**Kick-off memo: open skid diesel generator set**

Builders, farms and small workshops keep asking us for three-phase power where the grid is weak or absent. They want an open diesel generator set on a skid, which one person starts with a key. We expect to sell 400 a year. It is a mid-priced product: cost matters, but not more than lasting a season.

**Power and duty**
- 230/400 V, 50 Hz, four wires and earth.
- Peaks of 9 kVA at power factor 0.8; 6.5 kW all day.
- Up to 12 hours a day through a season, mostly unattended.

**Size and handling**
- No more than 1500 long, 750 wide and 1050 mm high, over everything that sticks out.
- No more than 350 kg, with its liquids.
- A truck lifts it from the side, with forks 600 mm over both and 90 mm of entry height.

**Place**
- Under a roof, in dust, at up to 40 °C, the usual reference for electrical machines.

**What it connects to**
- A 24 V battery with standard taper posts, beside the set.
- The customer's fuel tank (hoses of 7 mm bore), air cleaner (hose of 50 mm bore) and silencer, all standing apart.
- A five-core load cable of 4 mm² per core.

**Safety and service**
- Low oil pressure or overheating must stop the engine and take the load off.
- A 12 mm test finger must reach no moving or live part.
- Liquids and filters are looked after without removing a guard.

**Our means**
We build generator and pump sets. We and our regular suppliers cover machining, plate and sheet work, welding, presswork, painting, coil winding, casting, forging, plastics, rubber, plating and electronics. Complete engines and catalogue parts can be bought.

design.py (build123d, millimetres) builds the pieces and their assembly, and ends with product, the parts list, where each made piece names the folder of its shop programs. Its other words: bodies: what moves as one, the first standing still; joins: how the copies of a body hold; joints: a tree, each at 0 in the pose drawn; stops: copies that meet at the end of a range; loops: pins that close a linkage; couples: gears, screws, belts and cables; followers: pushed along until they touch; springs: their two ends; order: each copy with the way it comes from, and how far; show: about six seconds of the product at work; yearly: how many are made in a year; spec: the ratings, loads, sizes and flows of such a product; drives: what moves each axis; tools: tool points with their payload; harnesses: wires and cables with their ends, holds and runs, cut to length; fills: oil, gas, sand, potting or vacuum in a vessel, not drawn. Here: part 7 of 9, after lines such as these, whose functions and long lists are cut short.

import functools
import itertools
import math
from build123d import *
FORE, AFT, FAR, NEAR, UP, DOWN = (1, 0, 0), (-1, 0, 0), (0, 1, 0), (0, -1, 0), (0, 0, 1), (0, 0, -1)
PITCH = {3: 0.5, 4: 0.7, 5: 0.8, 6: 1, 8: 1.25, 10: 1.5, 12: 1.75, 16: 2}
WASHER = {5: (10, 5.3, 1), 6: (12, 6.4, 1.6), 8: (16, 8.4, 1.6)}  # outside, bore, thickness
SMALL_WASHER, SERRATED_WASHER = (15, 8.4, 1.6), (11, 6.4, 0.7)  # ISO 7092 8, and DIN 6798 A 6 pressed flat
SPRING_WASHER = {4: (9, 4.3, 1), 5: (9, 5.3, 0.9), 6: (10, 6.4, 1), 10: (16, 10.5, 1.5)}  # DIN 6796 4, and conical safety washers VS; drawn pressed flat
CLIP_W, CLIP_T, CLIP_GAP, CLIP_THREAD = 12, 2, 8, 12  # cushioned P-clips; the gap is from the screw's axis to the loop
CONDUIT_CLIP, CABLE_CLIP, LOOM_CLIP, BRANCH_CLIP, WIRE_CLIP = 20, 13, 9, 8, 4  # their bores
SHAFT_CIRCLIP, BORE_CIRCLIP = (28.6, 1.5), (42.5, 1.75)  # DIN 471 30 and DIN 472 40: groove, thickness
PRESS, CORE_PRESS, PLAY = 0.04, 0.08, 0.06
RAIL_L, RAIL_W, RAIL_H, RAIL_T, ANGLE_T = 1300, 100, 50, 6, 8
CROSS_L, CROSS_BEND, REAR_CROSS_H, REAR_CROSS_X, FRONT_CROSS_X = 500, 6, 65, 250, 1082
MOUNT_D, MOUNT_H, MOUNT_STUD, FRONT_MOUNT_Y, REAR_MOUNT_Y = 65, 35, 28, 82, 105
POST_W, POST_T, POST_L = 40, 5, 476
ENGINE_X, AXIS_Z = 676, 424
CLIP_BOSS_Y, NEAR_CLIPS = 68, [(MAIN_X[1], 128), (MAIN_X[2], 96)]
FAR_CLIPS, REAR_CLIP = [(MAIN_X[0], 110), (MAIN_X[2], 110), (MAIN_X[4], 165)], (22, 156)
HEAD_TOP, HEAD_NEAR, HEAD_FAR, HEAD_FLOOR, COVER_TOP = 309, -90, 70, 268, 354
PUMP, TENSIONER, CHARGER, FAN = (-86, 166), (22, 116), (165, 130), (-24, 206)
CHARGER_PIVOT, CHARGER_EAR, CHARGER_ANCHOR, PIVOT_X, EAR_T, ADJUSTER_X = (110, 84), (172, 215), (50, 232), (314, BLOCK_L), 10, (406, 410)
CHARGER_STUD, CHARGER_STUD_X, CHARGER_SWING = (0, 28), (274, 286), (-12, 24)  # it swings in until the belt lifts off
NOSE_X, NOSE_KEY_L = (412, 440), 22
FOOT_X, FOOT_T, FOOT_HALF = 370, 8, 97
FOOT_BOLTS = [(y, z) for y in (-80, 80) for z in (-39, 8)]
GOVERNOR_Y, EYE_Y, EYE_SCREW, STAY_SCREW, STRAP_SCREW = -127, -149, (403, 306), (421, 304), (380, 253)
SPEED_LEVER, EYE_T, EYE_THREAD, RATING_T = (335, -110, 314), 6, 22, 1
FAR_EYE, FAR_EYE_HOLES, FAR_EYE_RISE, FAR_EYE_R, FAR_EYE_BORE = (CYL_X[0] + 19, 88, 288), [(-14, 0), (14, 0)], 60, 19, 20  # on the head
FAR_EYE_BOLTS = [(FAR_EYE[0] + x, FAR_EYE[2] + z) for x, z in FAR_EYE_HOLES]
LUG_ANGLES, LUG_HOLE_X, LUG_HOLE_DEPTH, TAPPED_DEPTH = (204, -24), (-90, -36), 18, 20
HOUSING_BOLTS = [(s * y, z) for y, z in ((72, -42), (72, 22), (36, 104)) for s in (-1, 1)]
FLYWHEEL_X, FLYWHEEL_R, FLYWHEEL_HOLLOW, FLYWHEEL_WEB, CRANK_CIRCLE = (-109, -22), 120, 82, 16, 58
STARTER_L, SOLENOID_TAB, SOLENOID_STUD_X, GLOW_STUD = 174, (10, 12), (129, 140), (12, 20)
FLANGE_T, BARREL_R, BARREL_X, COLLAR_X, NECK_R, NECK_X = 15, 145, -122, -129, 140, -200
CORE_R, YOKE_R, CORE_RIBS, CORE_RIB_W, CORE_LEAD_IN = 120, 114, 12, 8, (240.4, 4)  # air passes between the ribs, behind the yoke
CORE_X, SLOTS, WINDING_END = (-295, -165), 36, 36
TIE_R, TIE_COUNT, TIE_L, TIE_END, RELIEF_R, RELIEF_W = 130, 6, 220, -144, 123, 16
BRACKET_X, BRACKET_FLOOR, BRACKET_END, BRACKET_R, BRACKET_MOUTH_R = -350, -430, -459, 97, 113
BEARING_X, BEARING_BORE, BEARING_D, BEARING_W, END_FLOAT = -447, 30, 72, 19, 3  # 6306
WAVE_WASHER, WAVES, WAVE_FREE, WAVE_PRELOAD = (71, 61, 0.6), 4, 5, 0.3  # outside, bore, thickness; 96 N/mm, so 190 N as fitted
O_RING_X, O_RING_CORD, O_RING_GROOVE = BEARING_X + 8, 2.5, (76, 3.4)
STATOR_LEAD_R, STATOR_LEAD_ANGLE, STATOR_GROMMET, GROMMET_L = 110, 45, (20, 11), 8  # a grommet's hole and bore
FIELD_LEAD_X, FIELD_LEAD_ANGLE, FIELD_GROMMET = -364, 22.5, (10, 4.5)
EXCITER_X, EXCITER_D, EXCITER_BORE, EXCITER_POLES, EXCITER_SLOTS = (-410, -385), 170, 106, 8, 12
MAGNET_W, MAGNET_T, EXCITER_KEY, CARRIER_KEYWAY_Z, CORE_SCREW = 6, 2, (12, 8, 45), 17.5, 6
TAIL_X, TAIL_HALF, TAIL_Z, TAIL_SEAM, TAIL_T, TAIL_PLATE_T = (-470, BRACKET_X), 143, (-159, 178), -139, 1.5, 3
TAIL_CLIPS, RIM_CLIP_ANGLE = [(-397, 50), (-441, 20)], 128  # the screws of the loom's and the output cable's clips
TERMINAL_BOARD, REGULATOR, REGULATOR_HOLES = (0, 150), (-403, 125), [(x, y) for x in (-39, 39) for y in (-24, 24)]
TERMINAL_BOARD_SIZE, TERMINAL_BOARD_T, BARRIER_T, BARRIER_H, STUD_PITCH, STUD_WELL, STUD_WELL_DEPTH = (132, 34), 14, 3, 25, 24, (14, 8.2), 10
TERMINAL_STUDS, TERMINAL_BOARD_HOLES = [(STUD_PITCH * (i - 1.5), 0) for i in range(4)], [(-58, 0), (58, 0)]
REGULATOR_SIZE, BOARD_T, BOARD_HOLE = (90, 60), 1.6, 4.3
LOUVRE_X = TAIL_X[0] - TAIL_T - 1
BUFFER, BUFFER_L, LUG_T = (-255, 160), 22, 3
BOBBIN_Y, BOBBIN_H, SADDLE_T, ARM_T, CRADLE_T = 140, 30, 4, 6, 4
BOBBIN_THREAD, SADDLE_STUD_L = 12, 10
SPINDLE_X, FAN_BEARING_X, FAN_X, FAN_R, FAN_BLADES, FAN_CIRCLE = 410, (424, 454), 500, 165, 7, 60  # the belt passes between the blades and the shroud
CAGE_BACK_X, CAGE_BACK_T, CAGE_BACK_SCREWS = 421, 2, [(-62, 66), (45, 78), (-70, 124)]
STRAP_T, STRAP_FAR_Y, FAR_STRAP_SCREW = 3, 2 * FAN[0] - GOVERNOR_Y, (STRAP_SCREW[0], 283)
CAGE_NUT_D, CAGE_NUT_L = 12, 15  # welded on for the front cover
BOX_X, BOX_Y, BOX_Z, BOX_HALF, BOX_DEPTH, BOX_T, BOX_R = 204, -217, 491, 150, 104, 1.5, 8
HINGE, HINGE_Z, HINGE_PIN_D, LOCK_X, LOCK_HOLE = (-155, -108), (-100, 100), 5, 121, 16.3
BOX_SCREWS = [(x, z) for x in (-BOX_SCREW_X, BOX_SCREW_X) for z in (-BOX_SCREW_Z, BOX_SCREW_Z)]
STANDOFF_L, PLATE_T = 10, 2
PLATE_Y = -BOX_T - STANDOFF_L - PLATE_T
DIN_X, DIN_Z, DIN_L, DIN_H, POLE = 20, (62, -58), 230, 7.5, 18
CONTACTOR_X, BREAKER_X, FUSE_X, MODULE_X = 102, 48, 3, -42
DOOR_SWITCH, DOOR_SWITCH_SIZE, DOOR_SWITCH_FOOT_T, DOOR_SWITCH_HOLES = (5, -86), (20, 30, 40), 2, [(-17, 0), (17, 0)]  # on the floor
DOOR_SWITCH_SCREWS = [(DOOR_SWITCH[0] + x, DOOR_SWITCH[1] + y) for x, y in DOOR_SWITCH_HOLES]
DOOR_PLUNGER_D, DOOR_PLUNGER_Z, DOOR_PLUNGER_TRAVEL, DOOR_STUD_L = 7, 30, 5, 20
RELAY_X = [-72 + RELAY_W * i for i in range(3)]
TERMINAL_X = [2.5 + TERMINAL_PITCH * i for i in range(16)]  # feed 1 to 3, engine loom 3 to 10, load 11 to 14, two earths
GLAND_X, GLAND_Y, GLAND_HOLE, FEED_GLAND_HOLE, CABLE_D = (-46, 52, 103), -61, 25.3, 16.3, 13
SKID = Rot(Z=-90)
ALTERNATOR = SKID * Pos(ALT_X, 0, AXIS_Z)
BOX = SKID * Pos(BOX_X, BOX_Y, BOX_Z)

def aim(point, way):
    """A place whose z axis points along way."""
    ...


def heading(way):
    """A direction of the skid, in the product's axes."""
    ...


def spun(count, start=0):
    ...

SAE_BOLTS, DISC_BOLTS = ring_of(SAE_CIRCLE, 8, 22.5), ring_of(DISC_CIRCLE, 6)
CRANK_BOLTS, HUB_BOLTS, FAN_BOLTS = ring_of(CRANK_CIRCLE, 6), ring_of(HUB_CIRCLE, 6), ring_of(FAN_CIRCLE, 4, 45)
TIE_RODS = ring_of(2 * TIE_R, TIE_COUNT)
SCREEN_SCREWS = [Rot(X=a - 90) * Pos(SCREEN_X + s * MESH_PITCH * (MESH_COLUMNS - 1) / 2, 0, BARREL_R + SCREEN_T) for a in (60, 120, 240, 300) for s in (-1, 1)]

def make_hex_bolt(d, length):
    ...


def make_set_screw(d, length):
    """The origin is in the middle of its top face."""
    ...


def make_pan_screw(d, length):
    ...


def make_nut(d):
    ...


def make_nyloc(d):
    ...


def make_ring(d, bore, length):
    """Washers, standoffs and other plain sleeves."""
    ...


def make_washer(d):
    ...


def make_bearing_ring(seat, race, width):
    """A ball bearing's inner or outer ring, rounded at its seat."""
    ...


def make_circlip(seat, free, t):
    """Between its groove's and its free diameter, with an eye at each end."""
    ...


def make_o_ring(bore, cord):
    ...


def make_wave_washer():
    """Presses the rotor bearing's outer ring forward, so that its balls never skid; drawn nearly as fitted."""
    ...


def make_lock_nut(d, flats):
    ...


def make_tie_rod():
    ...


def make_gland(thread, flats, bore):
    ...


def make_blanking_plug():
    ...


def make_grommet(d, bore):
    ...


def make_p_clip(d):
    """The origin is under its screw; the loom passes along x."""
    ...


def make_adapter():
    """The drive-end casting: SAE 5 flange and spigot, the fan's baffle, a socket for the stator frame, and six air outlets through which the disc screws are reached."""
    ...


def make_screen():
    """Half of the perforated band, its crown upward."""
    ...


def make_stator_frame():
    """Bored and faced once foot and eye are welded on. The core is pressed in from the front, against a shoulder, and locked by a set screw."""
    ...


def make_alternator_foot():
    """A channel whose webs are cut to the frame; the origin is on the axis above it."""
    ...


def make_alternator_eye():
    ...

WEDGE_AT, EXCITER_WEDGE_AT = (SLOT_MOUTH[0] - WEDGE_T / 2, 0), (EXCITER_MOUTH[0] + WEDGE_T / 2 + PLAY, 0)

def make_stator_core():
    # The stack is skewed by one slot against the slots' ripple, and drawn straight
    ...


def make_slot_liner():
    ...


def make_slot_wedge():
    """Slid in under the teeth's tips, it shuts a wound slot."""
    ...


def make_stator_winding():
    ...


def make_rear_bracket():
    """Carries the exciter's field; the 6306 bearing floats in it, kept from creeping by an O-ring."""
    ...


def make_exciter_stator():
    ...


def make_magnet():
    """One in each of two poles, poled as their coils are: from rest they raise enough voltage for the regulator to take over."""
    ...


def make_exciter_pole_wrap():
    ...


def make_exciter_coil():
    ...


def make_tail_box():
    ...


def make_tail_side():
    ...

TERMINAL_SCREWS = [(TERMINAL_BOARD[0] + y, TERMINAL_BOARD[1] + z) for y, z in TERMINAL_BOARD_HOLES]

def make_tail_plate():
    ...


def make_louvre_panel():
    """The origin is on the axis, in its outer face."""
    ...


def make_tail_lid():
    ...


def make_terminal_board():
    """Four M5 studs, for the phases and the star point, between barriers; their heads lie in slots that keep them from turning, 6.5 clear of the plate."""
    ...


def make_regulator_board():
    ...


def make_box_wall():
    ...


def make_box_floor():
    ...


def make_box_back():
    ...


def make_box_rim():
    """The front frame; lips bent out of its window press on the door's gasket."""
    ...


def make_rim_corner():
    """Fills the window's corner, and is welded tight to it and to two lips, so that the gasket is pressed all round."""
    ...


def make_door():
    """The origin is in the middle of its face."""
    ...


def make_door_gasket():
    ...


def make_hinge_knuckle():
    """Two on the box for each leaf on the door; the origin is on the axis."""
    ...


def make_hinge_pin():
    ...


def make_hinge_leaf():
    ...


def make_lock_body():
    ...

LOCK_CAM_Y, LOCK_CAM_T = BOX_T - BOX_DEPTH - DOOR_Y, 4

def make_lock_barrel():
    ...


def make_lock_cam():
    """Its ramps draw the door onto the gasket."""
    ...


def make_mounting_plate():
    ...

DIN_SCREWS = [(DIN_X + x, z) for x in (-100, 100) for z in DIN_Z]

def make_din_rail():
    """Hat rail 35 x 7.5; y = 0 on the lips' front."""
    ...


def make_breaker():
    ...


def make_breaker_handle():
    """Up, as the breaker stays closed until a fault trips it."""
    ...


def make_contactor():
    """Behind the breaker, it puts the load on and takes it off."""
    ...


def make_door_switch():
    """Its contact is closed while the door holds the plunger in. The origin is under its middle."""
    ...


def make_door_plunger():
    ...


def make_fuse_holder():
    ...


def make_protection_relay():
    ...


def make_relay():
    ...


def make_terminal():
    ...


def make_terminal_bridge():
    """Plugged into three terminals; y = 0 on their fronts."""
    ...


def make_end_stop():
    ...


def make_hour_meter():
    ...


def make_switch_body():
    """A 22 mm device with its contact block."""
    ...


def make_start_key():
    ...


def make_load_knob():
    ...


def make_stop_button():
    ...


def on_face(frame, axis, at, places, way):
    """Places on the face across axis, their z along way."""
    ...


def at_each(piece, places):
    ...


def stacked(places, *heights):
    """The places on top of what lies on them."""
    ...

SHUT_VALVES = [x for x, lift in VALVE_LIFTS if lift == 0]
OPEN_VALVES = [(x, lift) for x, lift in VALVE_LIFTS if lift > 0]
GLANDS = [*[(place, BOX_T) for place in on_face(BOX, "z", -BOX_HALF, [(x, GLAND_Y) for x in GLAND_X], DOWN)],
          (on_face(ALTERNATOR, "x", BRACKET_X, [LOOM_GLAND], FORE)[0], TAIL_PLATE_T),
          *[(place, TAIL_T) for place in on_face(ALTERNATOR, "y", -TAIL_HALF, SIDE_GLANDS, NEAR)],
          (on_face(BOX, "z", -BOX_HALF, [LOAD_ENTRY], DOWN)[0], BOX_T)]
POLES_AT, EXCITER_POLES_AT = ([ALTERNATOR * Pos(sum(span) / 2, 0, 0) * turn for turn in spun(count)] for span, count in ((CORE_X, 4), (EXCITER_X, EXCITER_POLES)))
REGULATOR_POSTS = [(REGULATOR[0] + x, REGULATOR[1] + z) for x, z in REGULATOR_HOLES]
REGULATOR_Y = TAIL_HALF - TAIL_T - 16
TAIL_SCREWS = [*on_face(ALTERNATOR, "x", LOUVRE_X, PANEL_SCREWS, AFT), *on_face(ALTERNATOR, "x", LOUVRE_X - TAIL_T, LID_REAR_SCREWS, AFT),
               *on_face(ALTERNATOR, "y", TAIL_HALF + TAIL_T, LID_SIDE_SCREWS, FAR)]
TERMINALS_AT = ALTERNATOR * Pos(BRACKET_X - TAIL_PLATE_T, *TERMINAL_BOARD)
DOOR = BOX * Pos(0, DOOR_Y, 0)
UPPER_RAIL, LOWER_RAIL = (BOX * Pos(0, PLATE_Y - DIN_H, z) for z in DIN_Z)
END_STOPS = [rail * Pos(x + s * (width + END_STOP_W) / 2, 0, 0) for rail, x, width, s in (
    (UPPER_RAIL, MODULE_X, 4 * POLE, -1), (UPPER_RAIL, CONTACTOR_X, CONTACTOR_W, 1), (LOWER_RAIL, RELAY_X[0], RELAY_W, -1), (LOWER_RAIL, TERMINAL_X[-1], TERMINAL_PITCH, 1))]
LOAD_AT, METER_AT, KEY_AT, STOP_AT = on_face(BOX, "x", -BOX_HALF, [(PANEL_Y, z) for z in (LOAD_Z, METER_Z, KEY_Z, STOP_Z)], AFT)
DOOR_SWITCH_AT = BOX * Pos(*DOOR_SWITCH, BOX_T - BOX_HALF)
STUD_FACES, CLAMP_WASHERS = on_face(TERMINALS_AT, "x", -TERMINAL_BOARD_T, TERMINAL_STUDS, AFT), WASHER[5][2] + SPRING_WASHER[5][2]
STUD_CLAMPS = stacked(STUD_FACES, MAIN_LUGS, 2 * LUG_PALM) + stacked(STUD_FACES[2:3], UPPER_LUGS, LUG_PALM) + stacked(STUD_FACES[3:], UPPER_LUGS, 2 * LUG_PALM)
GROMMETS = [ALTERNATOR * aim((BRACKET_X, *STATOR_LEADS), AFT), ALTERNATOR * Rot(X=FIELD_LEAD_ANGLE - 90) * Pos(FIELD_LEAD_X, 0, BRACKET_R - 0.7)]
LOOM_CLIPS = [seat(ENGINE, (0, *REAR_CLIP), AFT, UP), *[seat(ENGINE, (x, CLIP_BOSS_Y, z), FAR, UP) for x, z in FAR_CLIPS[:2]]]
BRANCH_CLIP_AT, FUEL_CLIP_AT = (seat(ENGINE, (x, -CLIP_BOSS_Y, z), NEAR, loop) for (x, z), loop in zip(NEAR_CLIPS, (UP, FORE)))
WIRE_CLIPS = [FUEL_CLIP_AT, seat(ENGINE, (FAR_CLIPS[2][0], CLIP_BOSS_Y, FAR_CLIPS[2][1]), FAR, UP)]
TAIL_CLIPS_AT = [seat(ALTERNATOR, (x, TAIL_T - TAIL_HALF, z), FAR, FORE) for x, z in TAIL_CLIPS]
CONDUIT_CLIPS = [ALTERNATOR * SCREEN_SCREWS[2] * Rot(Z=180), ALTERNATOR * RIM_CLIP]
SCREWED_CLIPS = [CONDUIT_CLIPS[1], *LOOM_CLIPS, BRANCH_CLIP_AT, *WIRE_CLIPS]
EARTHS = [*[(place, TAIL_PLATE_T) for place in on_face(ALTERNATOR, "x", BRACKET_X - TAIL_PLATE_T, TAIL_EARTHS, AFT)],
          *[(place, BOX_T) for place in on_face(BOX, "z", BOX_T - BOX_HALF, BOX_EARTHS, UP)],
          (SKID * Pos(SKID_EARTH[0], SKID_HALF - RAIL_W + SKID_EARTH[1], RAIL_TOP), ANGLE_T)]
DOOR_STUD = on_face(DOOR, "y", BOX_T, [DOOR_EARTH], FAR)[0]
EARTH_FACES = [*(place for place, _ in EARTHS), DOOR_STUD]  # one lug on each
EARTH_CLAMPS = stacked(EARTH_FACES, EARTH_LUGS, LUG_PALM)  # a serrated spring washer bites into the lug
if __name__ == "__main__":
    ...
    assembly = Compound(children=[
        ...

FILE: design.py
        ALTERNATOR * aim((BEARING_X, 0, 0), FORE) * make_bearing_ring(BEARING_BORE, 43.4, BEARING_W),  # Rotor bearing inner-1
        ALTERNATOR * aim((BEARING_X, 0, 0), FORE) * make_bearing_ring(BEARING_D, 43.5, BEARING_W),  # Rotor bearing outer-1
        ALTERNATOR * aim((BEARING_X, 0, 0), AFT) * make_circlip(SHAFT_CIRCLIP[0], 36, SHAFT_CIRCLIP[1]),  # Rotor circlip-1
        ALTERNATOR * aim((O_RING_X, 0, 0), FORE) * make_o_ring(O_RING_GROOVE[0] - 2 * O_RING_CORD, O_RING_CORD),  # Bearing O-ring-1
        ALTERNATOR * aim((BEARING_X - END_FLOAT, 0, 0), FORE) * make_wave_washer(),  # Wave washer-1
        ALTERNATOR * make_adapter(),  # Adapter-1
        *at_each(make_hex_bolt(10, 30), on_face(ALTERNATOR, "x", -FLANGE_T, SAE_BOLTS, AFT)),  # Adapter bolt
        *at_each(make_screen(), [ALTERNATOR * turn for turn in spun(2, 90)]),  # Screen
        *at_each(make_pan_screw(5, 10), [ALTERNATOR * place * Pos(0, 0, CLIP_T * (n == 2)) for n, place in enumerate(SCREEN_SCREWS)]),  # Screen screw
        ALTERNATOR * make_stator_frame(),  # Stator frame-1
        SKID * Pos(REAR_CROSS_X, 0, AXIS_Z) * make_alternator_foot(),  # Alternator foot-1
        SKID * Pos(REAR_CROSS_X + 10, 0, AXIS_Z) * make_alternator_eye(),  # Alternator eye-1
        ALTERNATOR * make_stator_core(),  # Stator core-1
        *at_each(make_slot_liner(), [ALTERNATOR * turn for turn in spun(SLOTS)]),  # Slot liner
        ALTERNATOR * make_stator_winding(),  # Stator winding-1
        *at_each(make_slot_wedge(), [ALTERNATOR * turn * Pos(0, *WEDGE_AT) for turn in spun(SLOTS)]),  # Slot wedge
        ALTERNATOR * make_rear_bracket(),  # Rear bracket-1
        ALTERNATOR * make_exciter_stator(),  # Exciter stator-1
        *at_each(make_magnet(), [ALTERNATOR * turn * Pos(0, EXCITER_BORE / 2, 0) for turn in spun(2)]),  # Magnet
        ALTERNATOR * aim((sum(EXCITER_X) / 2, 0, -(EXCITER_D + CORE_PRESS) / 2 - 10), DOWN) * make_set_screw(CORE_SCREW, 10),  # Exciter screw-1
        ALTERNATOR * aim((sum(CORE_X) / 2, 0, -CORE_R - CORE_PRESS / 2 - 6), DOWN) * make_set_screw(CORE_SCREW, 6),  # Set screw-2
        *at_each(make_exciter_pole_wrap(), EXCITER_POLES_AT),  # Exciter pole wrap
        *at_each(make_exciter_coil(), EXCITER_POLES_AT),  # Exciter coil
        *at_each(make_tie_rod(), on_face(ALTERNATOR, "x", TIE_END, TIE_RODS, FORE)),  # Tie rod
        *at_each(make_nyloc(8), on_face(ALTERNATOR, "x", BRACKET_X - TAIL_PLATE_T, TIE_RODS, AFT)),  # Tie nut
        ALTERNATOR * make_tail_plate(),  # Tail plate-1
        ALTERNATOR * make_tail_box(),  # Tail box-1
        ALTERNATOR * make_tail_side(),  # Tail side-1
        ALTERNATOR * Pos(LOUVRE_X, 0, 0) * make_louvre_panel(),  # Louvre panel-1
        ALTERNATOR * make_tail_lid(),  # Tail lid-1
        *at_each(make_pan_screw(4.2, 9.5), TAIL_SCREWS),  # Tail screw
        TERMINALS_AT * make_terminal_board(),  # Terminal board-1
        *at_each(make_pan_screw(5, 25), on_face(ALTERNATOR, "x", BRACKET_X - TAIL_PLATE_T - TERMINAL_BOARD_T, TERMINAL_SCREWS, AFT)),  # Terminal board screw
        *at_each(make_nyloc(5), on_face(ALTERNATOR, "x", BRACKET_X, TERMINAL_SCREWS, FORE)),  # Tail nut
        *at_each(make_hex_bolt(5, 30), [place * Rot(Z=90) for place in on_face(TERMINALS_AT, "x", -STUD_WELL_DEPTH, TERMINAL_STUDS, FORE)]),  # Terminal stud
        *at_each(make_washer(5), STUD_FACES + STUD_CLAMPS),  # Terminal washer
        *at_each(make_ring(*SPRING_WASHER[5]), stacked(STUD_CLAMPS, WASHER[5][2])),  # Terminal spring washer
        *at_each(make_nut(5), stacked(STUD_FACES, WASHER[5][2]) + stacked(STUD_CLAMPS, CLAMP_WASHERS)),  # Terminal nut
        GROMMETS[0] * make_grommet(STATOR_GROMMET[0] + 0.1, STATOR_GROMMET[1]),  # Stator grommet-1
        GROMMETS[1] * make_grommet(FIELD_GROMMET[0] + 0.1, FIELD_GROMMET[1]),  # Field grommet-1
        ALTERNATOR * Pos(REGULATOR[0], REGULATOR_Y, REGULATOR[1]) * Rot(X=90) * make_regulator_board(),  # Regulator board-1
        *at_each(make_ring(7.1, 4, 16), on_face(ALTERNATOR, "y", REGULATOR_Y, REGULATOR_POSTS, FAR)),  # Regulator pillar
        *at_each(make_pan_screw(4, 8), on_face(ALTERNATOR, "y", TAIL_HALF, REGULATOR_POSTS, FAR) + on_face(ALTERNATOR, "y", REGULATOR_Y - BOARD_T, REGULATOR_POSTS, NEAR)),  # Regulator screw

        BOX * make_box_back(),  # Box back-1
        BOX * make_box_wall(),  # Box wall-1
        BOX * make_box_floor(),  # Box floor-1
        BOX * make_box_rim(),  # Box rim-1
        *at_each(make_rim_corner(), [BOX * Rot(Y=90 * i) for i in range(4)]),  # Rim corner
        DOOR * make_door(),  # Door-1
        DOOR * Pos(0, BOX_T, 0) * make_door_gasket(),  # Door gasket-1
        *at_each(make_hinge_pin(), [BOX * Pos(*HINGE, z) for z in HINGE_Z]),  # Hinge pin
        *at_each(make_hinge_knuckle(), [BOX * Pos(*HINGE, z + s * 14) for z in HINGE_Z for s in (-1, 1)]),  # Hinge knuckle
        *at_each(make_hinge_leaf(), [BOX * Pos(*HINGE, z) for z in HINGE_Z]),  # Hinge leaf

        DOOR * Pos(LOCK_X, 0, 0) * make_lock_body(),  # Lock body-1
        DOOR * Pos(LOCK_X, 0, 0) * make_lock_barrel(),  # Lock barrel-1
        DOOR * Pos(LOCK_X, LOCK_CAM_Y, 0) * Rot(X=90) * make_lock_cam(),  # Lock cam-1
        DOOR * aim((LOCK_X, LOCK_CAM_Y + LOCK_CAM_T, 0), FAR) * make_pan_screw(5, 8),  # Lock screw-1
        DOOR * aim((LOCK_X, BOX_T, 0), FAR) * make_lock_nut(16, 20),  # Lock nut-1
        *at_each(make_hex_bolt(6, 30), on_face(BOX, "y", POST_T, BOX_SCREWS, FAR)),  # Box bolt
        *at_each(make_ring(12, 6, STANDOFF_L), on_face(BOX, "y", -BOX_T, BOX_SCREWS, NEAR)),  # Box pillar
        BOX * Pos(0, PLATE_Y, 0) * make_mounting_plate(),  # Mounting plate-1
        *at_each(make_nyloc(6), on_face(BOX, "y", PLATE_Y, BOX_SCREWS, NEAR)),  # Plate nut
        *at_each(make_din_rail(), [rail * Pos(DIN_X, 0, 0) for rail in (UPPER_RAIL, LOWER_RAIL)]),  # DIN rail
        *at_each(make_pan_screw(4, 10), on_face(BOX, "y", PLATE_Y - 1, DIN_SCREWS, NEAR)),  # Switchgear screw
        *at_each(make_nyloc(4), on_face(BOX, "y", PLATE_Y + PLATE_T, DIN_SCREWS, FAR)),  # Switchgear nut
        UPPER_RAIL * Pos(BREAKER_X, 0, 0) * make_breaker(),  # Breaker-1
        UPPER_RAIL * Pos(BREAKER_X, -62, 0) * make_breaker_handle(),  # Breaker handle-1
        UPPER_RAIL * Pos(CONTACTOR_X, 0, 0) * make_contactor(),  # Contactor-1
        UPPER_RAIL * Pos(FUSE_X, 0, 0) * make_fuse_holder(),  # Fuse holder-1
        UPPER_RAIL * Pos(MODULE_X, 0, 0) * make_protection_relay(),  # Protection relay-1
        *at_each(make_relay(), [LOWER_RAIL * Pos(x, 0, 0) for x in RELAY_X]),  # Relay
        *at_each(make_terminal(), [LOWER_RAIL * Pos(x, 0, 0) for x in TERMINAL_X[:-2]]),  # Terminal
        LOWER_RAIL * Pos(TERMINAL_X[1], -40, 0) * make_terminal_bridge(),  # Terminal bridge-1
        *at_each(make_terminal(), [LOWER_RAIL * Pos(x, 0, 0) for x in TERMINAL_X[-2:]]),  # Earth terminal
        *at_each(make_end_stop(), END_STOPS),  # End stop
        METER_AT * make_hour_meter(),  # Hour meter-1
        KEY_AT * make_switch_body(),  # Key switch-1
        KEY_AT * make_start_key(),  # Start key-1
        STOP_AT * make_switch_body(),  # Stop switch-1
        STOP_AT * make_stop_button(),  # Stop button-1
        LOAD_AT * make_switch_body(),  # Load switch-1
        LOAD_AT * make_load_knob(),  # Load knob-1
        DOOR_SWITCH_AT * make_door_switch(),  # Door switch-1
        DOOR_SWITCH_AT * Pos(0, 0, DOOR_PLUNGER_Z) * make_door_plunger(),  # Door plunger-1
        *at_each(make_pan_screw(4, 10), on_face(BOX, "z", -BOX_HALF, DOOR_SWITCH_SCREWS, DOWN)),  # Switchgear screw
        *at_each(make_nyloc(4), on_face(DOOR_SWITCH_AT, "z", DOOR_SWITCH_FOOT_T, DOOR_SWITCH_HOLES, UP)),  # Switchgear nut
        *at_each(make_lock_nut(22, 27), [place * aim((0, 0, -BOX_T), DOWN) for place in (KEY_AT, STOP_AT, LOAD_AT)]),  # Switch nut
        GLANDS[0][0] * make_gland(16, 22, 6),  # Feed gland-1
        GLANDS[0][0] * aim((0, 0, -BOX_T), DOWN) * make_lock_nut(16, 22),  # Feed gland nut-1
        *at_each(make_gland(25, 30, CABLE_D), [place for place, _ in GLANDS[1:-1]]),  # Gland
        GLANDS[-1][0] * make_blanking_plug(),  # Load entry plug-1
        *at_each(make_lock_nut(25, 30), [place * aim((0, 0, -t), DOWN) for place, t in GLANDS[1:]]),  # Gland nut
        *at_each(make_hex_bolt(6, 25), [place * aim((0, 0, -t), DOWN) for place, t in EARTHS[:-1]]),  # Earth stud
        EARTHS[-1][0] * aim((0, 0, -ANGLE_T), DOWN) * make_hex_bolt(6, 35),  # Skid earth stud-1
        DOOR_STUD * make_ring(6, 0, DOOR_STUD_L),  # Door stud-1
        *at_each(make_ring(*SERRATED_WASHER), EARTH_FACES),  # Earth lock washer
        *at_each(make_ring(*SPRING_WASHER[6]), EARTH_CLAMPS),  # Earth spring washer
        *at_each(make_nut(6), stacked(EARTH_FACES, SERRATED_WASHER[2]) + stacked(EARTH_CLAMPS, SPRING_WASHER[6][2])),  # Earth nut
        *at_each(make_p_clip(CONDUIT_CLIP), CONDUIT_CLIPS),  # Conduit clip
        *at_each(make_p_clip(CABLE_CLIP), TAIL_CLIPS_AT),  # Cable clip
        *at_each(make_p_clip(LOOM_CLIP), LOOM_CLIPS),  # Loom clip
        BRANCH_CLIP_AT * make_p_clip(BRANCH_CLIP),  # Branch clip-1
        *at_each(make_p_clip(WIRE_CLIP), WIRE_CLIPS),  # Wire clip
        *at_each(make_hex_bolt(5, 10), [place * Pos(0, 0, CLIP_T) for place in SCREWED_CLIPS]),  # Clip screw
        *at_each(make_pan_screw(5, 12), on_face(ALTERNATOR, "y", -TAIL_HALF, TAIL_CLIPS, NEAR)),  # Tail clip screw
        *at_each(make_nyloc(5), [place * Pos(0, 0, CLIP_T) for place in TAIL_CLIPS_AT]),  # Tail nut
    ])


def names(piece, count, first=1):
    return [f"{piece}-{n}" for n in range(first, first + count)]


def one_each(*pieces):
    return [f"{piece}-1" for piece in pieces]


def made(material, finish, *pieces):
    return {piece: {"folder": piece.lower().replace(" ", "_"), "material": material, "finish": finish} for piece in pieces}


def bought(name, material, finish, *pieces, **more):
    return {piece: {"bought": name, "material": material, "finish": finish, **more} for piece in pieces}


def standard(name, *pieces, **more):
    return {piece: {"bought": name, **more} for piece in pieces}


def threads(d, axis, span, places=((0, 0),), male=False, pitch=None):
    ends = [[{"x": [at, u, v], "y": [u, at, v], "z": [u, v, at]}[axis] for at in span] for u, v in places]
    return [{"male": male, "d": d, "pitch": pitch or PITCH[d], "from": a, "to": b} for a, b in ends]


def joined(how, host, *guests):
    return [[guest, host, how] for guest in guests]


def paired(how, guests, hosts):
    return [[guest, host, how] for guest, host in zip(guests, hosts)]


def put(copies, way=None, travel=60, **more):
    step = {"put": [copies] if isinstance(copies, str) else copies, **more}
    return {**step, "from": heading(way), "travel": travel} if way else step


def lead_in(copies, *moves, **more):
    """A step of several straight moves, listed from its place outward."""
    return put(copies, path=[heading(move) for move in moves], **more)


def group(name, *steps):
    return {"group": name, "steps": steps}


def joint(name, kind, at, axis, on="frame", **more):
    return {"name": name, "type": kind, "on": on, "moves": name, "at": at, "axis": heading(axis), **more}


STEEL, SHEET, IRON, ALLOY, BRASS, LAMINATIONS = "mild steel S235", "steel DC01", "cast iron", "aluminium A356", "brass C260", "electrical steel M400-50A"
OCHRE, BROWN, RED, KHAKI = "#8d7040 paint", "#6a442b paint", "#a5402f paint", "#6e6654 paint"
SILVER, SLATE, BLACK, CREAM = "#a9a391 paint", "#4a4a42 paint", "#25272a paint", "#c9c2a4 paint"
CONDUCTOR, PAPER = "aluminium 1350", "#e3d9b4 plastic"
DIESEL = "diesel engine, 4 cylinders 72 x 75, 9 kW at 1500 rpm"
STARTER_UNIT = "starter motor 24 V 1.6 kW with solenoid"
GUARD_RING_NAMES = [f"Guard ring {letter}" for letter in "ABCDEFGHIJK"]
HALF_SPOKES, HALF_HOOPS = ([names(piece, 4, first) for first in (1, 5)] for piece in ("Guard spoke", "Guard hoop"))
HALF_RINGS = [[f"{ring}-{n}" for ring in GUARD_RING_NAMES] for n in (1, 2)]

ENGINE_PIECES = {
    **bought(DIESEL, IRON, KHAKI, "Cylinder block", threads=threads(10, "x", (0, 20), HOUSING_BOLTS) + threads(10, "x", (FOOT_X, FOOT_X - 22), FOOT_BOLTS) + threads(5, "x", (0, CLIP_THREAD), [REAR_CLIP])
             + threads(5, "y", (-CLIP_BOSS_Y, CLIP_THREAD - CLIP_BOSS_Y), NEAR_CLIPS) + threads(5, "y", (CLIP_BOSS_Y, CLIP_BOSS_Y - CLIP_THREAD), FAR_CLIPS)),
    **bought(DIESEL, "ductile iron", "steel", "Crankshaft", threads=threads(10, "x", (FLYWHEEL_X[1], -4), CRANK_BOLTS) + threads(12, "x", (NOSE_X[1], NOSE_X[1] - 30))),
    **bought(DIESEL, ALLOY, SLATE, "Timing case", threads=threads(16, "x", (SPINDLE_X, SPINDLE_X - 28), [FAN])),
    **bought(DIESEL, ALLOY, SLATE, "Timing cover", threads=threads(6, "x", (CAGE_BACK_X, CAGE_BACK_X - 10), CAGE_BACK_SCREWS)),
    **bought(DIESEL, ALLOY, KHAKI, "Governor", threads=threads(6, "y", (EYE_Y, EYE_Y + EYE_THREAD), [EYE_SCREW, STAY_SCREW]) + threads(6, "y", (GOVERNOR_Y, GOVERNOR_Y + 11), [STRAP_SCREW])),
    **bought(DIESEL, ALLOY, KHAKI, "Thermostat housing", threads=threads(6, "y", (STRAP_FAR_Y, HEAD_FAR), [FAR_STRAP_SCREW])),
    **bought(DIESEL, ALLOY, KHAKI, "Cylinder head", threads=threads(8, "x", (ADJUSTER_X[0], ADJUSTER_X[0] - TAPPED_DEPTH), [CHARGER_ANCHOR])
             + threads(8, "y", (FAR_EYE[1], FAR_EYE[1] - EYE_THREAD), FAR_EYE_BOLTS)),
    **bought(DIESEL, ALLOY, "aluminium", "Charger", threads=threads(8, "x", (ADJUSTER_X[0], ADJUSTER_X[0] - 14), [(CHARGER_EAR[0] - CHARGER[0], CHARGER_EAR[1] - CHARGER[1])])
             + threads(6, "x", CHARGER_STUD_X[::-1], [CHARGER_STUD], male=True)),
    **bought(DIESEL, "alloy steel 42CrMo4", "steel", "Glow plug", threads=threads(4, "y", [-y for y in GLOW_STUD], male=True)),
    **bought(DIESEL, ALLOY, KHAKI, "Inlet manifold", "Water pump", "Breather", "Filter head", "Thermostat cover"),
    **bought(DIESEL, ALLOY, SLATE, "Lift pump", "Lift pump cover"),
    **bought(DIESEL, ALLOY, SILVER, "Cam cover"),
    **bought(DIESEL, ALLOY, "#77766a paint", "Sump spacer"),
    **bought(DIESEL, ALLOY, "aluminium", "Piston", "Oil pump", "Pedestal", "Cam plug"),
    **bought(DIESEL, IRON, "cast iron", "Main cap", "Exhaust manifold", "Pump rotor", "Valve guide"),
    **bought(DIESEL, "alloy steel 42CrMo4", "steel", "Connecting rod", "Rod cap", "Piston pin", "Piston ring", "Camshaft", "Rocker shaft", "Rocker", "Valve", "Valve collet",
             "Spring retainer", "Injector", "Plunger", "Control sleeve", "Fuel rack", "Governor fork", "Flyweight carrier", "Flyweight", "Thrust sleeve", "Push rod", "Bell crank",
             "Diaphragm stem", "Relief piston", "Return ball", "Rocker spacer", "Pedestal spacer", "Lever spindle", "Tensioner", "Tensioner eccentric", "Pump bearing", "Charger pulley", "Sprocket key"),
    **bought(DIESEL, "bolt steel 23MnB4", "blackened steel", "Head bolt", "Main bolt", "Rod bolt", "Cam bolt", "Cam washer", "Tensioner screw", "Timing screw", "Oil pump screw",
             "Exhaust bolt", "Relief plug", "Pivot bolt", "Pivot nut", "Pedestal screw", "Flange screw"),
    **bought(DIESEL, "bolt steel 23MnB4", SILVER, "Cover screw", "Upper manifold screw", "Lower manifold screw", "Pan screw", "Lever nut"),
    **bought(DIESEL, "sintered steel", "steel", "Crank sprocket", "Cam sprocket", "Pump sprocket", "Inner oil rotor", "Outer oil rotor"),
    **bought(DIESEL, "stainless steel 420", "steel", "Valve seat", "Prechamber", "Fuel valve core", "Head gasket", "Exhaust gasket"),
    **bought(DIESEL, "spring steel", "blackened steel", "Valve spring", "Open exhaust spring", "Open inlet spring", "Plunger spring", "Pressed plunger spring", "Pin retainer",
             "Governor spring", "Relief spring", "Push rod spring", "Diaphragm spring", "Breather spring", "Fuel valve spring", "Return spring"),
    **bought(DIESEL, "spring steel", "blackened steel", "Lever spring", flexible=True),
    **bought(DIESEL, "phosphor bronze", "brass", "Main shell", "Main cap shell", "Rod shell", "Rod cap shell", "Rod bush", "Thermostat", "Pump valve"),
    **bought(DIESEL, "copper winding", "copper", "Fuel valve winding"),
    **bought(DIESEL, SHEET, KHAKI, "Oil pan", "Oil cap", "Drain cock", "Core plug", "Fuel solenoid", "Breather clip"),
    **bought(DIESEL, SHEET, "zinc steel", "Speed lever", "Return valve", "Dipstick", "Oil pick-up", "Oil pressure switch", "Temperature switch"),
    **bought(DIESEL, SHEET, "#93552f paint", "Drain lever"),
    **bought(DIESEL, SHEET, "#5b4636 paint", "Fuel filter", "Oil filter"),
    **bought(DIESEL, "card", "#d9a441 plastic", "Fuel filter paper", "Oil filter paper"),
    **bought(DIESEL, "card", "#3c4a42 plastic", "Cover gasket", "Pan gasket", "Inlet gasket", "Thermostat gasket", "Pump gasket"),
    **bought(DIESEL, "rubber NBR", "black rubber", "Timing belt", "Breather hose", "Breather diaphragm", "Pump diaphragm"),
    **bought(DIESEL, "rubber FKM", "black rubber", "Rear crank seal", "Front crank seal", "Cam seal", "Pump seal", "Stem seal"),
}
ENGINE_COUNTS = {
    "Piston ring": 12, "Valve collet": 16, "Valve spring": 6, "Core plug": 6, "Plunger spring": 3, "Oil pump screw": 3, "Pedestal spacer": 3, "Pump valve": 2, "Flange screw": 5,
    **dict.fromkeys(("Main cap", "Main shell", "Main cap shell"), 5),
    **dict.fromkeys(("Main bolt", "Head bolt", "Cover screw", "Pan screw"), 10),
    **dict.fromkeys(("Rod bolt", "Pin retainer", "Rocker", "Valve", "Valve seat", "Valve guide", "Stem seal", "Spring retainer", "Exhaust bolt", "Pedestal screw"), 8),
    **dict.fromkeys(("Connecting rod", "Rod cap", "Rod shell", "Rod cap shell", "Rod bush", "Piston", "Piston pin", "Prechamber", "Injector", "Plunger", "Control sleeve",
                     "Glow plug", "Flyweight", "Inlet gasket", "Exhaust gasket", "Upper manifold screw", "Lower manifold screw", "Timing screw", "Pedestal", "Rocker spacer"), 4),
}
ENGINE_COPIES = [copy for piece in ENGINE_PIECES for copy in names(piece, ENGINE_COUNTS.get(piece, 1))]
VALVE_SPRINGS = dict(zip(SHUT_VALVES + [x for x, _ in OPEN_VALVES], names("Valve spring", 6) + one_each("Open exhaust spring", "Open inlet spring")))
STARTER_COPIES = one_each("Starter", "Starter motor", "Starter cap", "Starter solenoid", "Contact cap", "Starter strap", "Strap nut", "Starter pinion")
PLUNGER_SPRINGS = ["Pressed plunger spring-1", *names("Plunger spring", 3)]
RECTIFIER_DIODES = names("Forward diode", 3) + names("Reverse diode", 3)
TERMINALS = names("Terminal", len(TERMINAL_X) - 2) + names("Earth terminal", 2)
TURNING = AFT  # clockwise, seen from the radiator

PIECES = {
    **made(STEEL, OCHRE, "Near rail"),
    **made(STEEL, "#6f5c3e paint", "Front cross member", "Rear cross member"),
    **made(STEEL, BROWN, "Far rail", "Bearer", "Front shoe", "Rear shoe", "Shoe cap", "Front end plate", "Rear end plate", "Inlet sleeve", "Inlet elbow"),
    **made(STEEL, "#66513a paint", "Cradle plate", "Saddle", "Stay ear"),
    **made(STEEL, RED, "Front post"),
    **made(STEEL, "#7a4128 paint", "Rear post"),
    **made(STEEL, "#a3612f paint", "Coupler plate"),
    **made(STEEL, KHAKI, "Lifting eye", "Far eye", "Front foot", "Cradle arm", "Cradle pad", "Guard spoke", "Guard hoop", *GUARD_RING_NAMES, "Guard strap", "Guard lug", "Stay",
           "Belt guard hoop", "Belt guard bar", "Belt guard tab", "Stator frame", "Alternator foot", "Alternator eye", "Tail plate"),
    **made(IRON, KHAKI, "Flywheel housing", "Adapter", "Rear bracket"),
    **made(IRON, "cast iron", "Flywheel"),
    **made("steel C45", "steel", "Ring gear", "Rotor shaft", "Coupling hub", "Fan spindle", "Bearing spacer", "Outer spacer"),
    **made("stainless steel 304", "steel", "Coil pin"),
    **made(CONDUCTOR, "aluminium", "Damper plate", "Damper bar"),
    **made("aluminium 5052-H32", "aluminium", "Diode plate"),
    **made("steel C45", "blackened steel", "Crank pulley", "Fan pulley"),
    **made("spring steel", "steel", "Coupling disc"),
    **made(ALLOY, "aluminium", "Rotor fan"),
    **made(LAMINATIONS, "steel", "Stator core", "Rotor core", "Exciter stator", "Exciter rotor"),
    **made("copper winding", "copper", "Stator winding", "Field coil", "Exciter coil", "Exciter winding"),
    **made("G10 laminate", "#7c8a5a plastic", "Diode carrier", "Terminal board", "Slot wedge", "Exciter wedge", "Coil spacer"),
    **made("aramid paper", PAPER, "Slot liner", "Exciter liner", "Pole collar", "Hub liner"),
    **made("insulation winding", PAPER, "Pole wrap", "Exciter pole wrap"),
    **made("FR4", "green", "Regulator board"),
    **made(SHEET, KHAKI, "Tail box", "Tail side", "Louvre panel", "Tail lid", "Belt guard front"),
    **made(SHEET, SLATE, "Belt guard back"),
    **made(SHEET, "#8a8474 paint", "Screen"),
    **made(BRASS, "#9a5238 paint", "Rating plate"),
    **made(BRASS, BLACK, "Core tube", "Header", "Top tank", "Bottom tank", "Overflow pipe"),
    **made("brass C360", BLACK, "Hose neck", "Filler neck", "Drain boss"),
    **made("copper", BLACK, "Core fin"),
    **made(SHEET, "#55585c paint", "Near side plate"),
    **made(SHEET, BLACK, "Far side plate"),
    **made("PP", "#6e6654 plastic", "Shroud"),
    **made(SHEET, CREAM, "Box back", "Box wall", "Box floor", "Box rim", "Rim corner", "Door"),
    **made("galvanised steel DX51D", "zinc steel", "Mounting plate"),
    **made(STEEL, "zinc steel", "Lock cam", "Belt adjuster", "Clamp ring"),
    **made("foam", "black rubber", "Door gasket"),
    **ENGINE_PIECES,
    **bought(STARTER_UNIT, ALLOY, SILVER, "Starter"),
    **bought(STARTER_UNIT, STEEL, BLACK, "Starter motor", grams=2400),
    **bought(STARTER_UNIT, STEEL, SILVER, "Starter solenoid", grams=650),
    **bought(STARTER_UNIT, SHEET, "#b3aa78 paint", "Starter cap", "Strap nut"),
    **bought(STARTER_UNIT, "bakelite", "black plastic", "Contact cap"),
    **bought(STARTER_UNIT, "copper", "copper", "Starter strap"),
    **bought(STARTER_UNIT, "case-hardening steel 16MnCr5", "steel", "Starter pinion"),
    **bought("rubber isolator 65 x 35, studs M10", "rubber NR", "#5c554a plastic", "Isolator", grams=260,
             threads=threads(10, "z", (0, -MOUNT_STUD), male=True) + threads(10, "z", (MOUNT_H, MOUNT_H + MOUNT_STUD), male=True)),
    **bought("rubber bobbin 40 x 30, tapped M8 at both ends", "rubber NR", "black rubber", "Bobbin", grams=70,
             threads=threads(8, "z", (0, BOBBIN_THREAD)) + threads(8, "z", (BOBBIN_H, BOBBIN_H - BOBBIN_THREAD))),
    **bought("rubber bobbin 30 x 22, studs M6", "rubber NR", "#5c554a plastic", "Buffer", grams=35,
             threads=threads(6, "z", (0, -12), male=True) + threads(6, "z", (BUFFER_L, BUFFER_L + 12), male=True)),
    **bought("bulkhead fuel quick coupler M16 x 1.5", STEEL, "zinc steel", "Fuel coupler", threads=threads(16, "y", (0, 16), male=True, pitch=1.5)),
    **bought("lock nut M16 x 1.5", STEEL, "zinc steel", "Coupler nut", "Lock nut", threads=threads(16, "z", (0, 5), pitch=1.5)),
    **bought("battery post clamp +, shrouded, with a take-off fused at 30 A", "brass CW617N", "#a8352b plastic", "Plus clamp", grams=90),
    **bought("battery post clamp -, shrouded", "brass CW617N", "black plastic", "Minus clamp", grams=90),
    **bought("V-belt XPZ 887", "rubber CR", "black rubber", "Fan belt"),  # drawn run in, a little longer
    **bought("axial fan 330, 7 blades", "PA6-GF30", "black plastic", "Fan"),
    **bought("formed top coolant hose, bore 28", "rubber EPDM", "#55524a plastic", "Top hose"),
    **bought("formed bottom coolant hose, bore 28", "rubber EPDM", "#66624f plastic", "Bottom hose"),
    **bought("worm-drive hose clip 25-40", "stainless steel 304", KHAKI, "Hose clip"),
    **bought("hose guard sleeve 42 x 3 x 36", "rubber CR", "black rubber", "Chafe sleeve"),
    **bought("tie wrap 4.8 x 200", "PA6", "grey plastic", "Sleeve tie", flexible=True),
    **bought("radiator pressure cap 0.9 bar", SHEET, "#40342e paint", "Radiator cap", grams=110),
    **bought("radiator pressure cap 0.9 bar", "rubber EPDM", "black rubber", "Cap seal"),
    **bought("parallel key DIN 6885 A 8x7x22", "steel C45", "steel", "Pulley key"),
    **bought("parallel key DIN 6885 A 14x9x100", "steel C45", "steel", "Rotor key"),
    **bought("parallel key DIN 6885 A 12x8x45", "steel C45", "steel", "Exciter key"),
    **bought("block magnet 25 x 6 x 2, N35SH, 150 C", "neodymium", "chrome", "Magnet", grams=2.3),
    **bought("heavy washer DIN 6340 13", "steel C45", "zinc steel", "Pulley washer"),
    **bought("large washer DIN 9021 8.4", STEEL, "zinc steel", "Spindle washer"),
    **bought("small washer ISO 7092 8, 300 HV", "steel C45", "zinc steel", "Disc washer"),
    **bought("conical spring washer DIN 6796 4", "spring steel", "zinc steel", "Diode plate washer"),
    **bought("conical safety spring washer VS 5", "spring steel", "zinc steel", "Terminal spring washer"),
    **bought("conical safety spring washer VS 6", "spring steel", "zinc steel", "Earth spring washer"),
    **bought("conical safety spring washer VS 10", "spring steel", "zinc steel", "Bond spring washer"),
    **bought("serrated lock washer DIN 6798 A 6", "spring steel", "zinc steel", "Earth lock washer"),
    **{piece: {"bought": f"cushioned P-clip DIN 3016 {d} x {CLIP_W}", "material": SHEET, "finish": finish} for piece, d, finish in (
        ("Conduit clip", CONDUIT_CLIP, KHAKI), ("Cable clip", CABLE_CLIP, "zinc steel"), ("Loom clip", LOOM_CLIP, BLACK), ("Branch clip", BRANCH_CLIP, BLACK), ("Wire clip", WIRE_CLIP, BLACK))},
    **bought("press-fit rectifier diode 25 A 600 V, cathode on the case", "copper", "zinc steel", "Forward diode"),
    **bought("press-fit rectifier diode 25 A 600 V, anode on the case", "copper", "zinc steel", "Reverse diode"),
    **bought("circlip DIN 471 30 x 1.5", "spring steel", "blackened steel", "Rotor circlip", flexible=True),
    **bought("circlip DIN 472 40 x 1.75", "spring steel", "blackened steel", "Pulley circlip", flexible=True),
    **bought(f"wave spring washer 71 x 61 x 0.6, {WAVES} waves, free height {WAVE_FREE}, for a bearing's preload", "spring steel", "blackened steel", "Wave washer", flexible=True),
    **bought("round-head grooved pin ISO 8746 3 x 6", STEEL, "zinc steel", "Drive rivet"),
    **bought("sealing washer DIN 7603 A 8 x 14", "copper", "copper", "Drain washer"),
    **bought("hexagon screw plug M8 x 12", "brass C360", "brass", "Drain plug", threads=threads(8, "z", (0, -12), male=True)),
    **bought("ORING 71x2.5", "rubber FKM", "black rubber", "Bearing O-ring"),
    **bought("varistor disc 14 mm 275 V", "bakelite", "blue plastic", "Varistor"),
    **bought("weld-on hinge knuckle 10 x 12", STEEL, CREAM, "Hinge knuckle"),
    **bought("weld-on hinge leaf 10 x 16", STEEL, CREAM, "Hinge leaf"),
    **bought("grooved pin ISO 8741 5 x 40", STEEL, CREAM, "Hinge pin"),
    **bought("quarter-turn lock, double bit", "zinc", "#b5ab8a paint", "Lock body", threads=threads(16, "y", (0, 23), male=True, pitch=1.5)),
    **bought("quarter-turn lock, double bit", "zinc", "blackened steel", "Lock barrel", threads=threads(5, "y", (LOCK_CAM_Y + LOCK_CAM_T, LOCK_CAM_Y - 8))),
    **bought("threaded spacer M6 x 10", STEEL, "zinc steel", "Box pillar", threads=threads(6, "z", (0, STANDOFF_L))),
    **bought("threaded spacer M6 x 15, plain steel", STEEL, KHAKI, "Belt guard pillar", threads=threads(6, "z", (0, CAGE_NUT_L))),
    **bought("threaded spacer M4 x 16", STEEL, "zinc steel", "Regulator pillar", threads=threads(4, "z", (0, 16))),
    **bought(f"DIN rail 35 x 7.5 x {DIN_L}", SHEET, "zinc steel", "DIN rail"),
    **bought("circuit breaker 4 pole Z15 15 A 400 V 6 kA", "PA6 V0", "#d8d8d2 plastic", "Breaker", grams=460),  # IEC 60947-2: trips between 15.8 and 18 A, and at once from 45 A
    **bought("circuit breaker 4 pole Z15 15 A 400 V 6 kA", "PA6 V0", "black plastic", "Breaker handle"),
    **bought("DIN fuse holder with 5 A fuse 10x38", "PA6 V0", "#d8d8d2 plastic", "Fuse holder", grams=65),
    **bought("modular contactor 4 pole 25 A 400 V, coil 24 V DC 4 W with suppressor", "PA6 V0", "#d8d8d2 plastic", "Contactor", grams=240),
    **bought("selector switch 22 mm, off-on, 24 V 10 A", "PA6 V0", "black plastic", "Load switch", threads=threads(22, "z", (0, -14), male=True, pitch=1)),
    **bought("selector switch 22 mm, off-on, 24 V 10 A", "PA6 V0", "black plastic", "Load knob"),
    **bought("door interlock switch with sprung plunger, 24 V 10 A", "PA6 V0", "black plastic", "Door switch", "Door plunger"),
    **bought("engine protection relay 24 V 2 W, with a delayed running contact", "PA6 V0", "grey plastic", "Protection relay", grams=200),
    **bought("relay 24 V 40 A on DIN socket, clamps 6 mm2", "PA6 V0", "black plastic", "Relay", grams=85),
    **bought("DIN terminal block 6 mm2", "PA6 V0", "grey plastic", "Terminal", grams=14),
    **bought("DIN earth terminal block 6 mm2", "PA6 V0", "#7a9a2e plastic", "Earth terminal", grams=22),
    **bought("plug-in bridge, 3 poles at 8.2, 41 A, insulated", "copper", "red plastic", "Terminal bridge", grams=6),
    **bought("DIN end stop 5 mm", "PA6 V0", "grey plastic", "End stop", grams=6),
    **bought("hour meter 48 x 48, 24 V 0.5 W", "PC V0", "black plastic", "Hour meter", grams=55),
    **bought("key switch 22 mm, off-run-heat-start, 24 V 10 A", "PA6 V0", "black plastic", "Key switch", threads=threads(22, "z", (0, -14), male=True, pitch=1)),
    **bought("key switch 22 mm, off-run-heat-start, 24 V 10 A", "nickel silver", "chrome", "Start key"),
    **bought("emergency stop switch 22 mm, 24 V 10 A", "PA6 V0", "yellow plastic", "Stop switch", threads=threads(22, "z", (0, -14), male=True, pitch=1)),
    **bought("emergency stop switch 22 mm, 24 V 10 A", "PA6 V0", "red plastic", "Stop button"),
    **bought("panel nut M22 x 1", "PA6 V0", "black plastic", "Switch nut", threads=threads(22, "z", (0, 5), pitch=1)),
    **bought("cable gland M25 x 1.5", "PA6", "#8f8a72 plastic", "Gland", threads=threads(25, "z", (0, -9), male=True, pitch=1.5)),
    **bought("cable gland M16 x 1.5", "PA6", "#8f8a72 plastic", "Feed gland", threads=threads(16, "z", (0, -9), male=True, pitch=1.5)),
    **bought("gland lock nut M16 x 1.5", "PA6", "#8f8a72 plastic", "Feed gland nut", threads=threads(16, "z", (0, 5), pitch=1.5)),
    **bought("blanking plug M25 x 1.5", "PA6", "#8f8a72 plastic", "Load entry plug", threads=threads(25, "z", (0, -9), male=True, pitch=1.5)),
    **bought("grommet 20 x 11", "silicone", "black rubber", "Stator grommet"),
    **bought("grommet 10 x 4.5", "silicone", "black rubber", "Field grommet"),
    **bought("gland lock nut M25 x 1.5", "PA6", "#8f8a72 plastic", "Gland nut", threads=threads(25, "z", (0, 5), pitch=1.5)),
    **standard("BEARING 6306", "Rotor bearing inner", "Rotor bearing outer"),
    **standard("BEARING 6203", "Fan bearing inner", "Fan bearing outer"),
    **bought("hexagon bolt M12 x 30, left-hand thread", "bolt steel 23MnB4", "zinc steel", "Pulley bolt", threads=threads(12, "z", (0, -30), male=True)),
    **standard("ISO4017 M10x30", "Flywheel bolt"),
    **standard("ISO4017 M10x30", "Adapter bolt", finish=KHAKI),
    **standard("ISO4017 M10x25", "Flange bolt"),
    **standard("ISO4017 M10x16", "Pad bolt", finish=SILVER),
    **standard("ISO4017 M8x20", "Bracket bolt"),
    **standard("ISO4017 M8x16", "Spindle bolt"),
    **standard("ISO4017 M8x12", "Bobbin bolt"),
    **standard("ISO4017 M6x30", "Box bolt"),
    **standard("ISO4017 M6x25", "Earth stud"),
    **standard("ISO4017 M6x35", "Skid earth stud"),  # long enough for the site's earth lug, its washers and a third nut
    **bought("weld stud ISO 13918 PT M6 x 20", STEEL, "copper", "Door stud", threads=threads(6, "z", (0, DOOR_STUD_L), male=True)),
    **bought(f"weld stud ISO 13918 PT M8 x {SADDLE_STUD_L}", STEEL, "copper", "Saddle stud", threads=threads(8, "z", (0, SADDLE_STUD_L), male=True)),
    **standard("ISO4017 M6x16", "Fan bolt"),
    **standard("ISO4017 M6x20", "Tab bolt", finish=KHAKI),
    **standard("ISO4017 M6x16", "Guard bolt", finish=KHAKI),
    **standard("ISO4017 M6x14", "Shroud bolt", finish=KHAKI),
    **standard("ISO4017 M6x10", "Belt guard screw"),
    **standard("ISO4762 M8x25", "Starter screw"),
    **standard("ISO4762 M8x20", "Disc bolt"),
    **standard("ISO4026 M6x6", "Set screw"),
    **standard("ISO4026 M6x10", "Exciter screw"),
    **standard("ISO4762 M6x25", "Eye screw", finish=KHAKI),
    **standard("ISO4762 M6x12", "Strap screw", finish=KHAKI),
    **standard("ISO7045 M5x25", "Terminal board screw"),
    **standard("ISO7045 M5x8", "Lock screw"),
    **standard("ISO7045 M5x10", "Screen screw", finish=KHAKI),
    **standard("ISO7045 M5x8", "Duct screw", finish="blackened steel"),
    **standard("ISO7045 M5x12", "Tail clip screw"),
    **standard("ISO4017 M5x10", "Clip screw", finish=KHAKI),
    **standard("ISO4017 M4x20", "Diode plate screw"),
    **standard("ISO7045 M4x10", "Switchgear screw"),
    **standard("ISO7045 M4x8", "Regulator screw"),
    **standard("TAPPING 4.2x9.5", "Tail screw"),
    **standard(f"ROD M8x{TIE_L}", "Tie rod", finish=KHAKI),
    **standard("ISO4017 M5x30", "Terminal stud", material=BRASS, finish="brass"),
    **standard("ISO7040 M10", "Skid nut", finish=BROWN),
    **standard("ISO4032 M10", "Foot nut", finish=BROWN),
    **standard("ISO7040 M8", "Tie nut"),
    **standard("ISO4032 M8", "Solenoid nut"),
    **standard("ISO4032 M6", "Earth nut", "Charger nut"),
    **standard("ISO4032 M4", "Contact nut"),
    **standard("ISO7040 M6", "Plate nut"),
    **standard("ISO7040 M6", "Guard nut", finish=KHAKI),
    **standard("ISO7040 M6", "Radiator nut", finish=BROWN),
    **standard("ISO7040 M5", "Duct nut", finish="blackened steel"),
    **standard("ISO7040 M5", "Tail nut"),
    **standard("ISO10511 M4", "Switchgear nut"),
    **standard("ISO4032 M5", "Terminal nut", material=BRASS, finish="brass"),
    **standard("ISO7089 M5", "Terminal washer", material=BRASS, finish="brass"),
    **standard("ISO7089 M8", "Adjuster washer"),
    **standard("ISO7089 M6", "Fan washer"),
    **standard("ISO7089 M6", "Shroud washer", finish=KHAKI),
}

# The governor and rack, the diaphragms and self-acting valves, the thermostat and the starter's armature are drawn at rest
BODIES = {
    "frame": ["Near rail-1"],
    "crankshaft": [*one_each("Crankshaft", "Flywheel", "Ring gear", "Crank pulley", "Pulley key", "Pulley washer", "Pulley bolt", "Coupling hub", "Rotor shaft", "Rotor fan",
                             "Rotor core", "Exciter rotor", "Exciter winding", "Diode carrier", "Varistor", "Rotor bearing inner", "Rotor circlip", "Clamp ring",
                             "Exciter key", "Crank sprocket", "Sprocket key", "Inner oil rotor"),
                   *names("Flywheel bolt", 6), *names("Coupling disc", 2), *names("Disc bolt", 6), *names("Disc washer", 6), *names("Flange bolt", 6, 11), *names("Rotor key", 2),
                   *names("Field coil", 4), *names("Damper plate", 2), *names("Damper bar", 16), *names("Coil pin", 8),
                   *names("Pole wrap", 4), *names("Pole collar", 8), *names("Hub liner", 4), *names("Coil spacer", 4), *names("Exciter liner", EXCITER_SLOTS), *names("Exciter wedge", EXCITER_SLOTS),
                   *names("Diode plate", 2), *names("Diode plate screw", 4), *names("Diode plate washer", 4), *names("Contact nut", 4, 5), *RECTIFIER_DIODES],
    **{f"rod {n}": [f"Connecting rod-{n}", f"Rod cap-{n}", f"Rod bush-{n}", f"Rod shell-{n}", f"Rod cap shell-{n}", *names("Rod bolt", 2, 2 * n - 1)] for n in range(1, 5)},
    **{f"piston {n}": [f"Piston-{n}", f"Piston pin-{n}", *names("Piston ring", 3, 3 * n - 2), *names("Pin retainer", 2, 2 * n - 1)] for n in range(1, 5)},
    "camshaft": [*one_each("Cam sprocket", "Camshaft", "Cam washer", "Cam bolt", "Flyweight carrier", "Thrust sleeve"), *names("Flyweight", 4)],
    **{f"{piece.lower()} {n}": [f"{piece}-{n}"] for piece, count in (("Rocker", 8), ("Plunger", 4)) for n in range(1, count + 1)},
    **{f"valve {n}": [f"Valve-{n}", f"Spring retainer-{n}", *names("Valve collet", 2, 2 * n - 1)] for n in range(1, 9)},
    "oil pump": ["Outer oil rotor-1"],
    "push rod": ["Push rod-1"],
    "fuel valve": ["Fuel valve core-1"],
    "water pump": one_each("Pump sprocket", "Pump rotor"),
    "tensioner": ["Tensioner-1"],
    "fan": [*one_each("Fan pulley", "Fan", "Outer spacer", "Pulley circlip"), *names("Fan bolt", 4), *names("Fan washer", 4), *names("Fan bearing outer", 2)],
    "charger": ["Charger pulley-1"],
    "starter pinion": ["Starter pinion-1"],
    "speed lever": one_each("Speed lever", "Lever spindle", "Lever spring", "Lever nut"),
    "drain cock": ["Drain lever-1"],
    "door": [*one_each("Door", "Door gasket", "Lock body", "Lock nut", "Door stud"), *names("Hinge leaf", 2), "Earth lock washer-6", "Earth nut-6", "Earth spring washer-6", "Earth nut-12"],
    "lock": one_each("Lock barrel", "Lock cam", "Lock screw"),
    "breaker": ["Breaker handle-1"],
    "start key": ["Start key-1"],
    "stop button": ["Stop button-1"],
    "load knob": ["Load knob-1"],
    "door plunger": ["Door plunger-1"],
}

# Screws in tapped holes, save the earth studs and plugs, go in with thread-locking compound, which is not listed
JOINS = [
    *[join for rail in ("Near rail-1", "Far rail-1") for join in joined("weld", rail, *names("Bearer", 2), "Front cross member-1", "Rear cross member-1")],
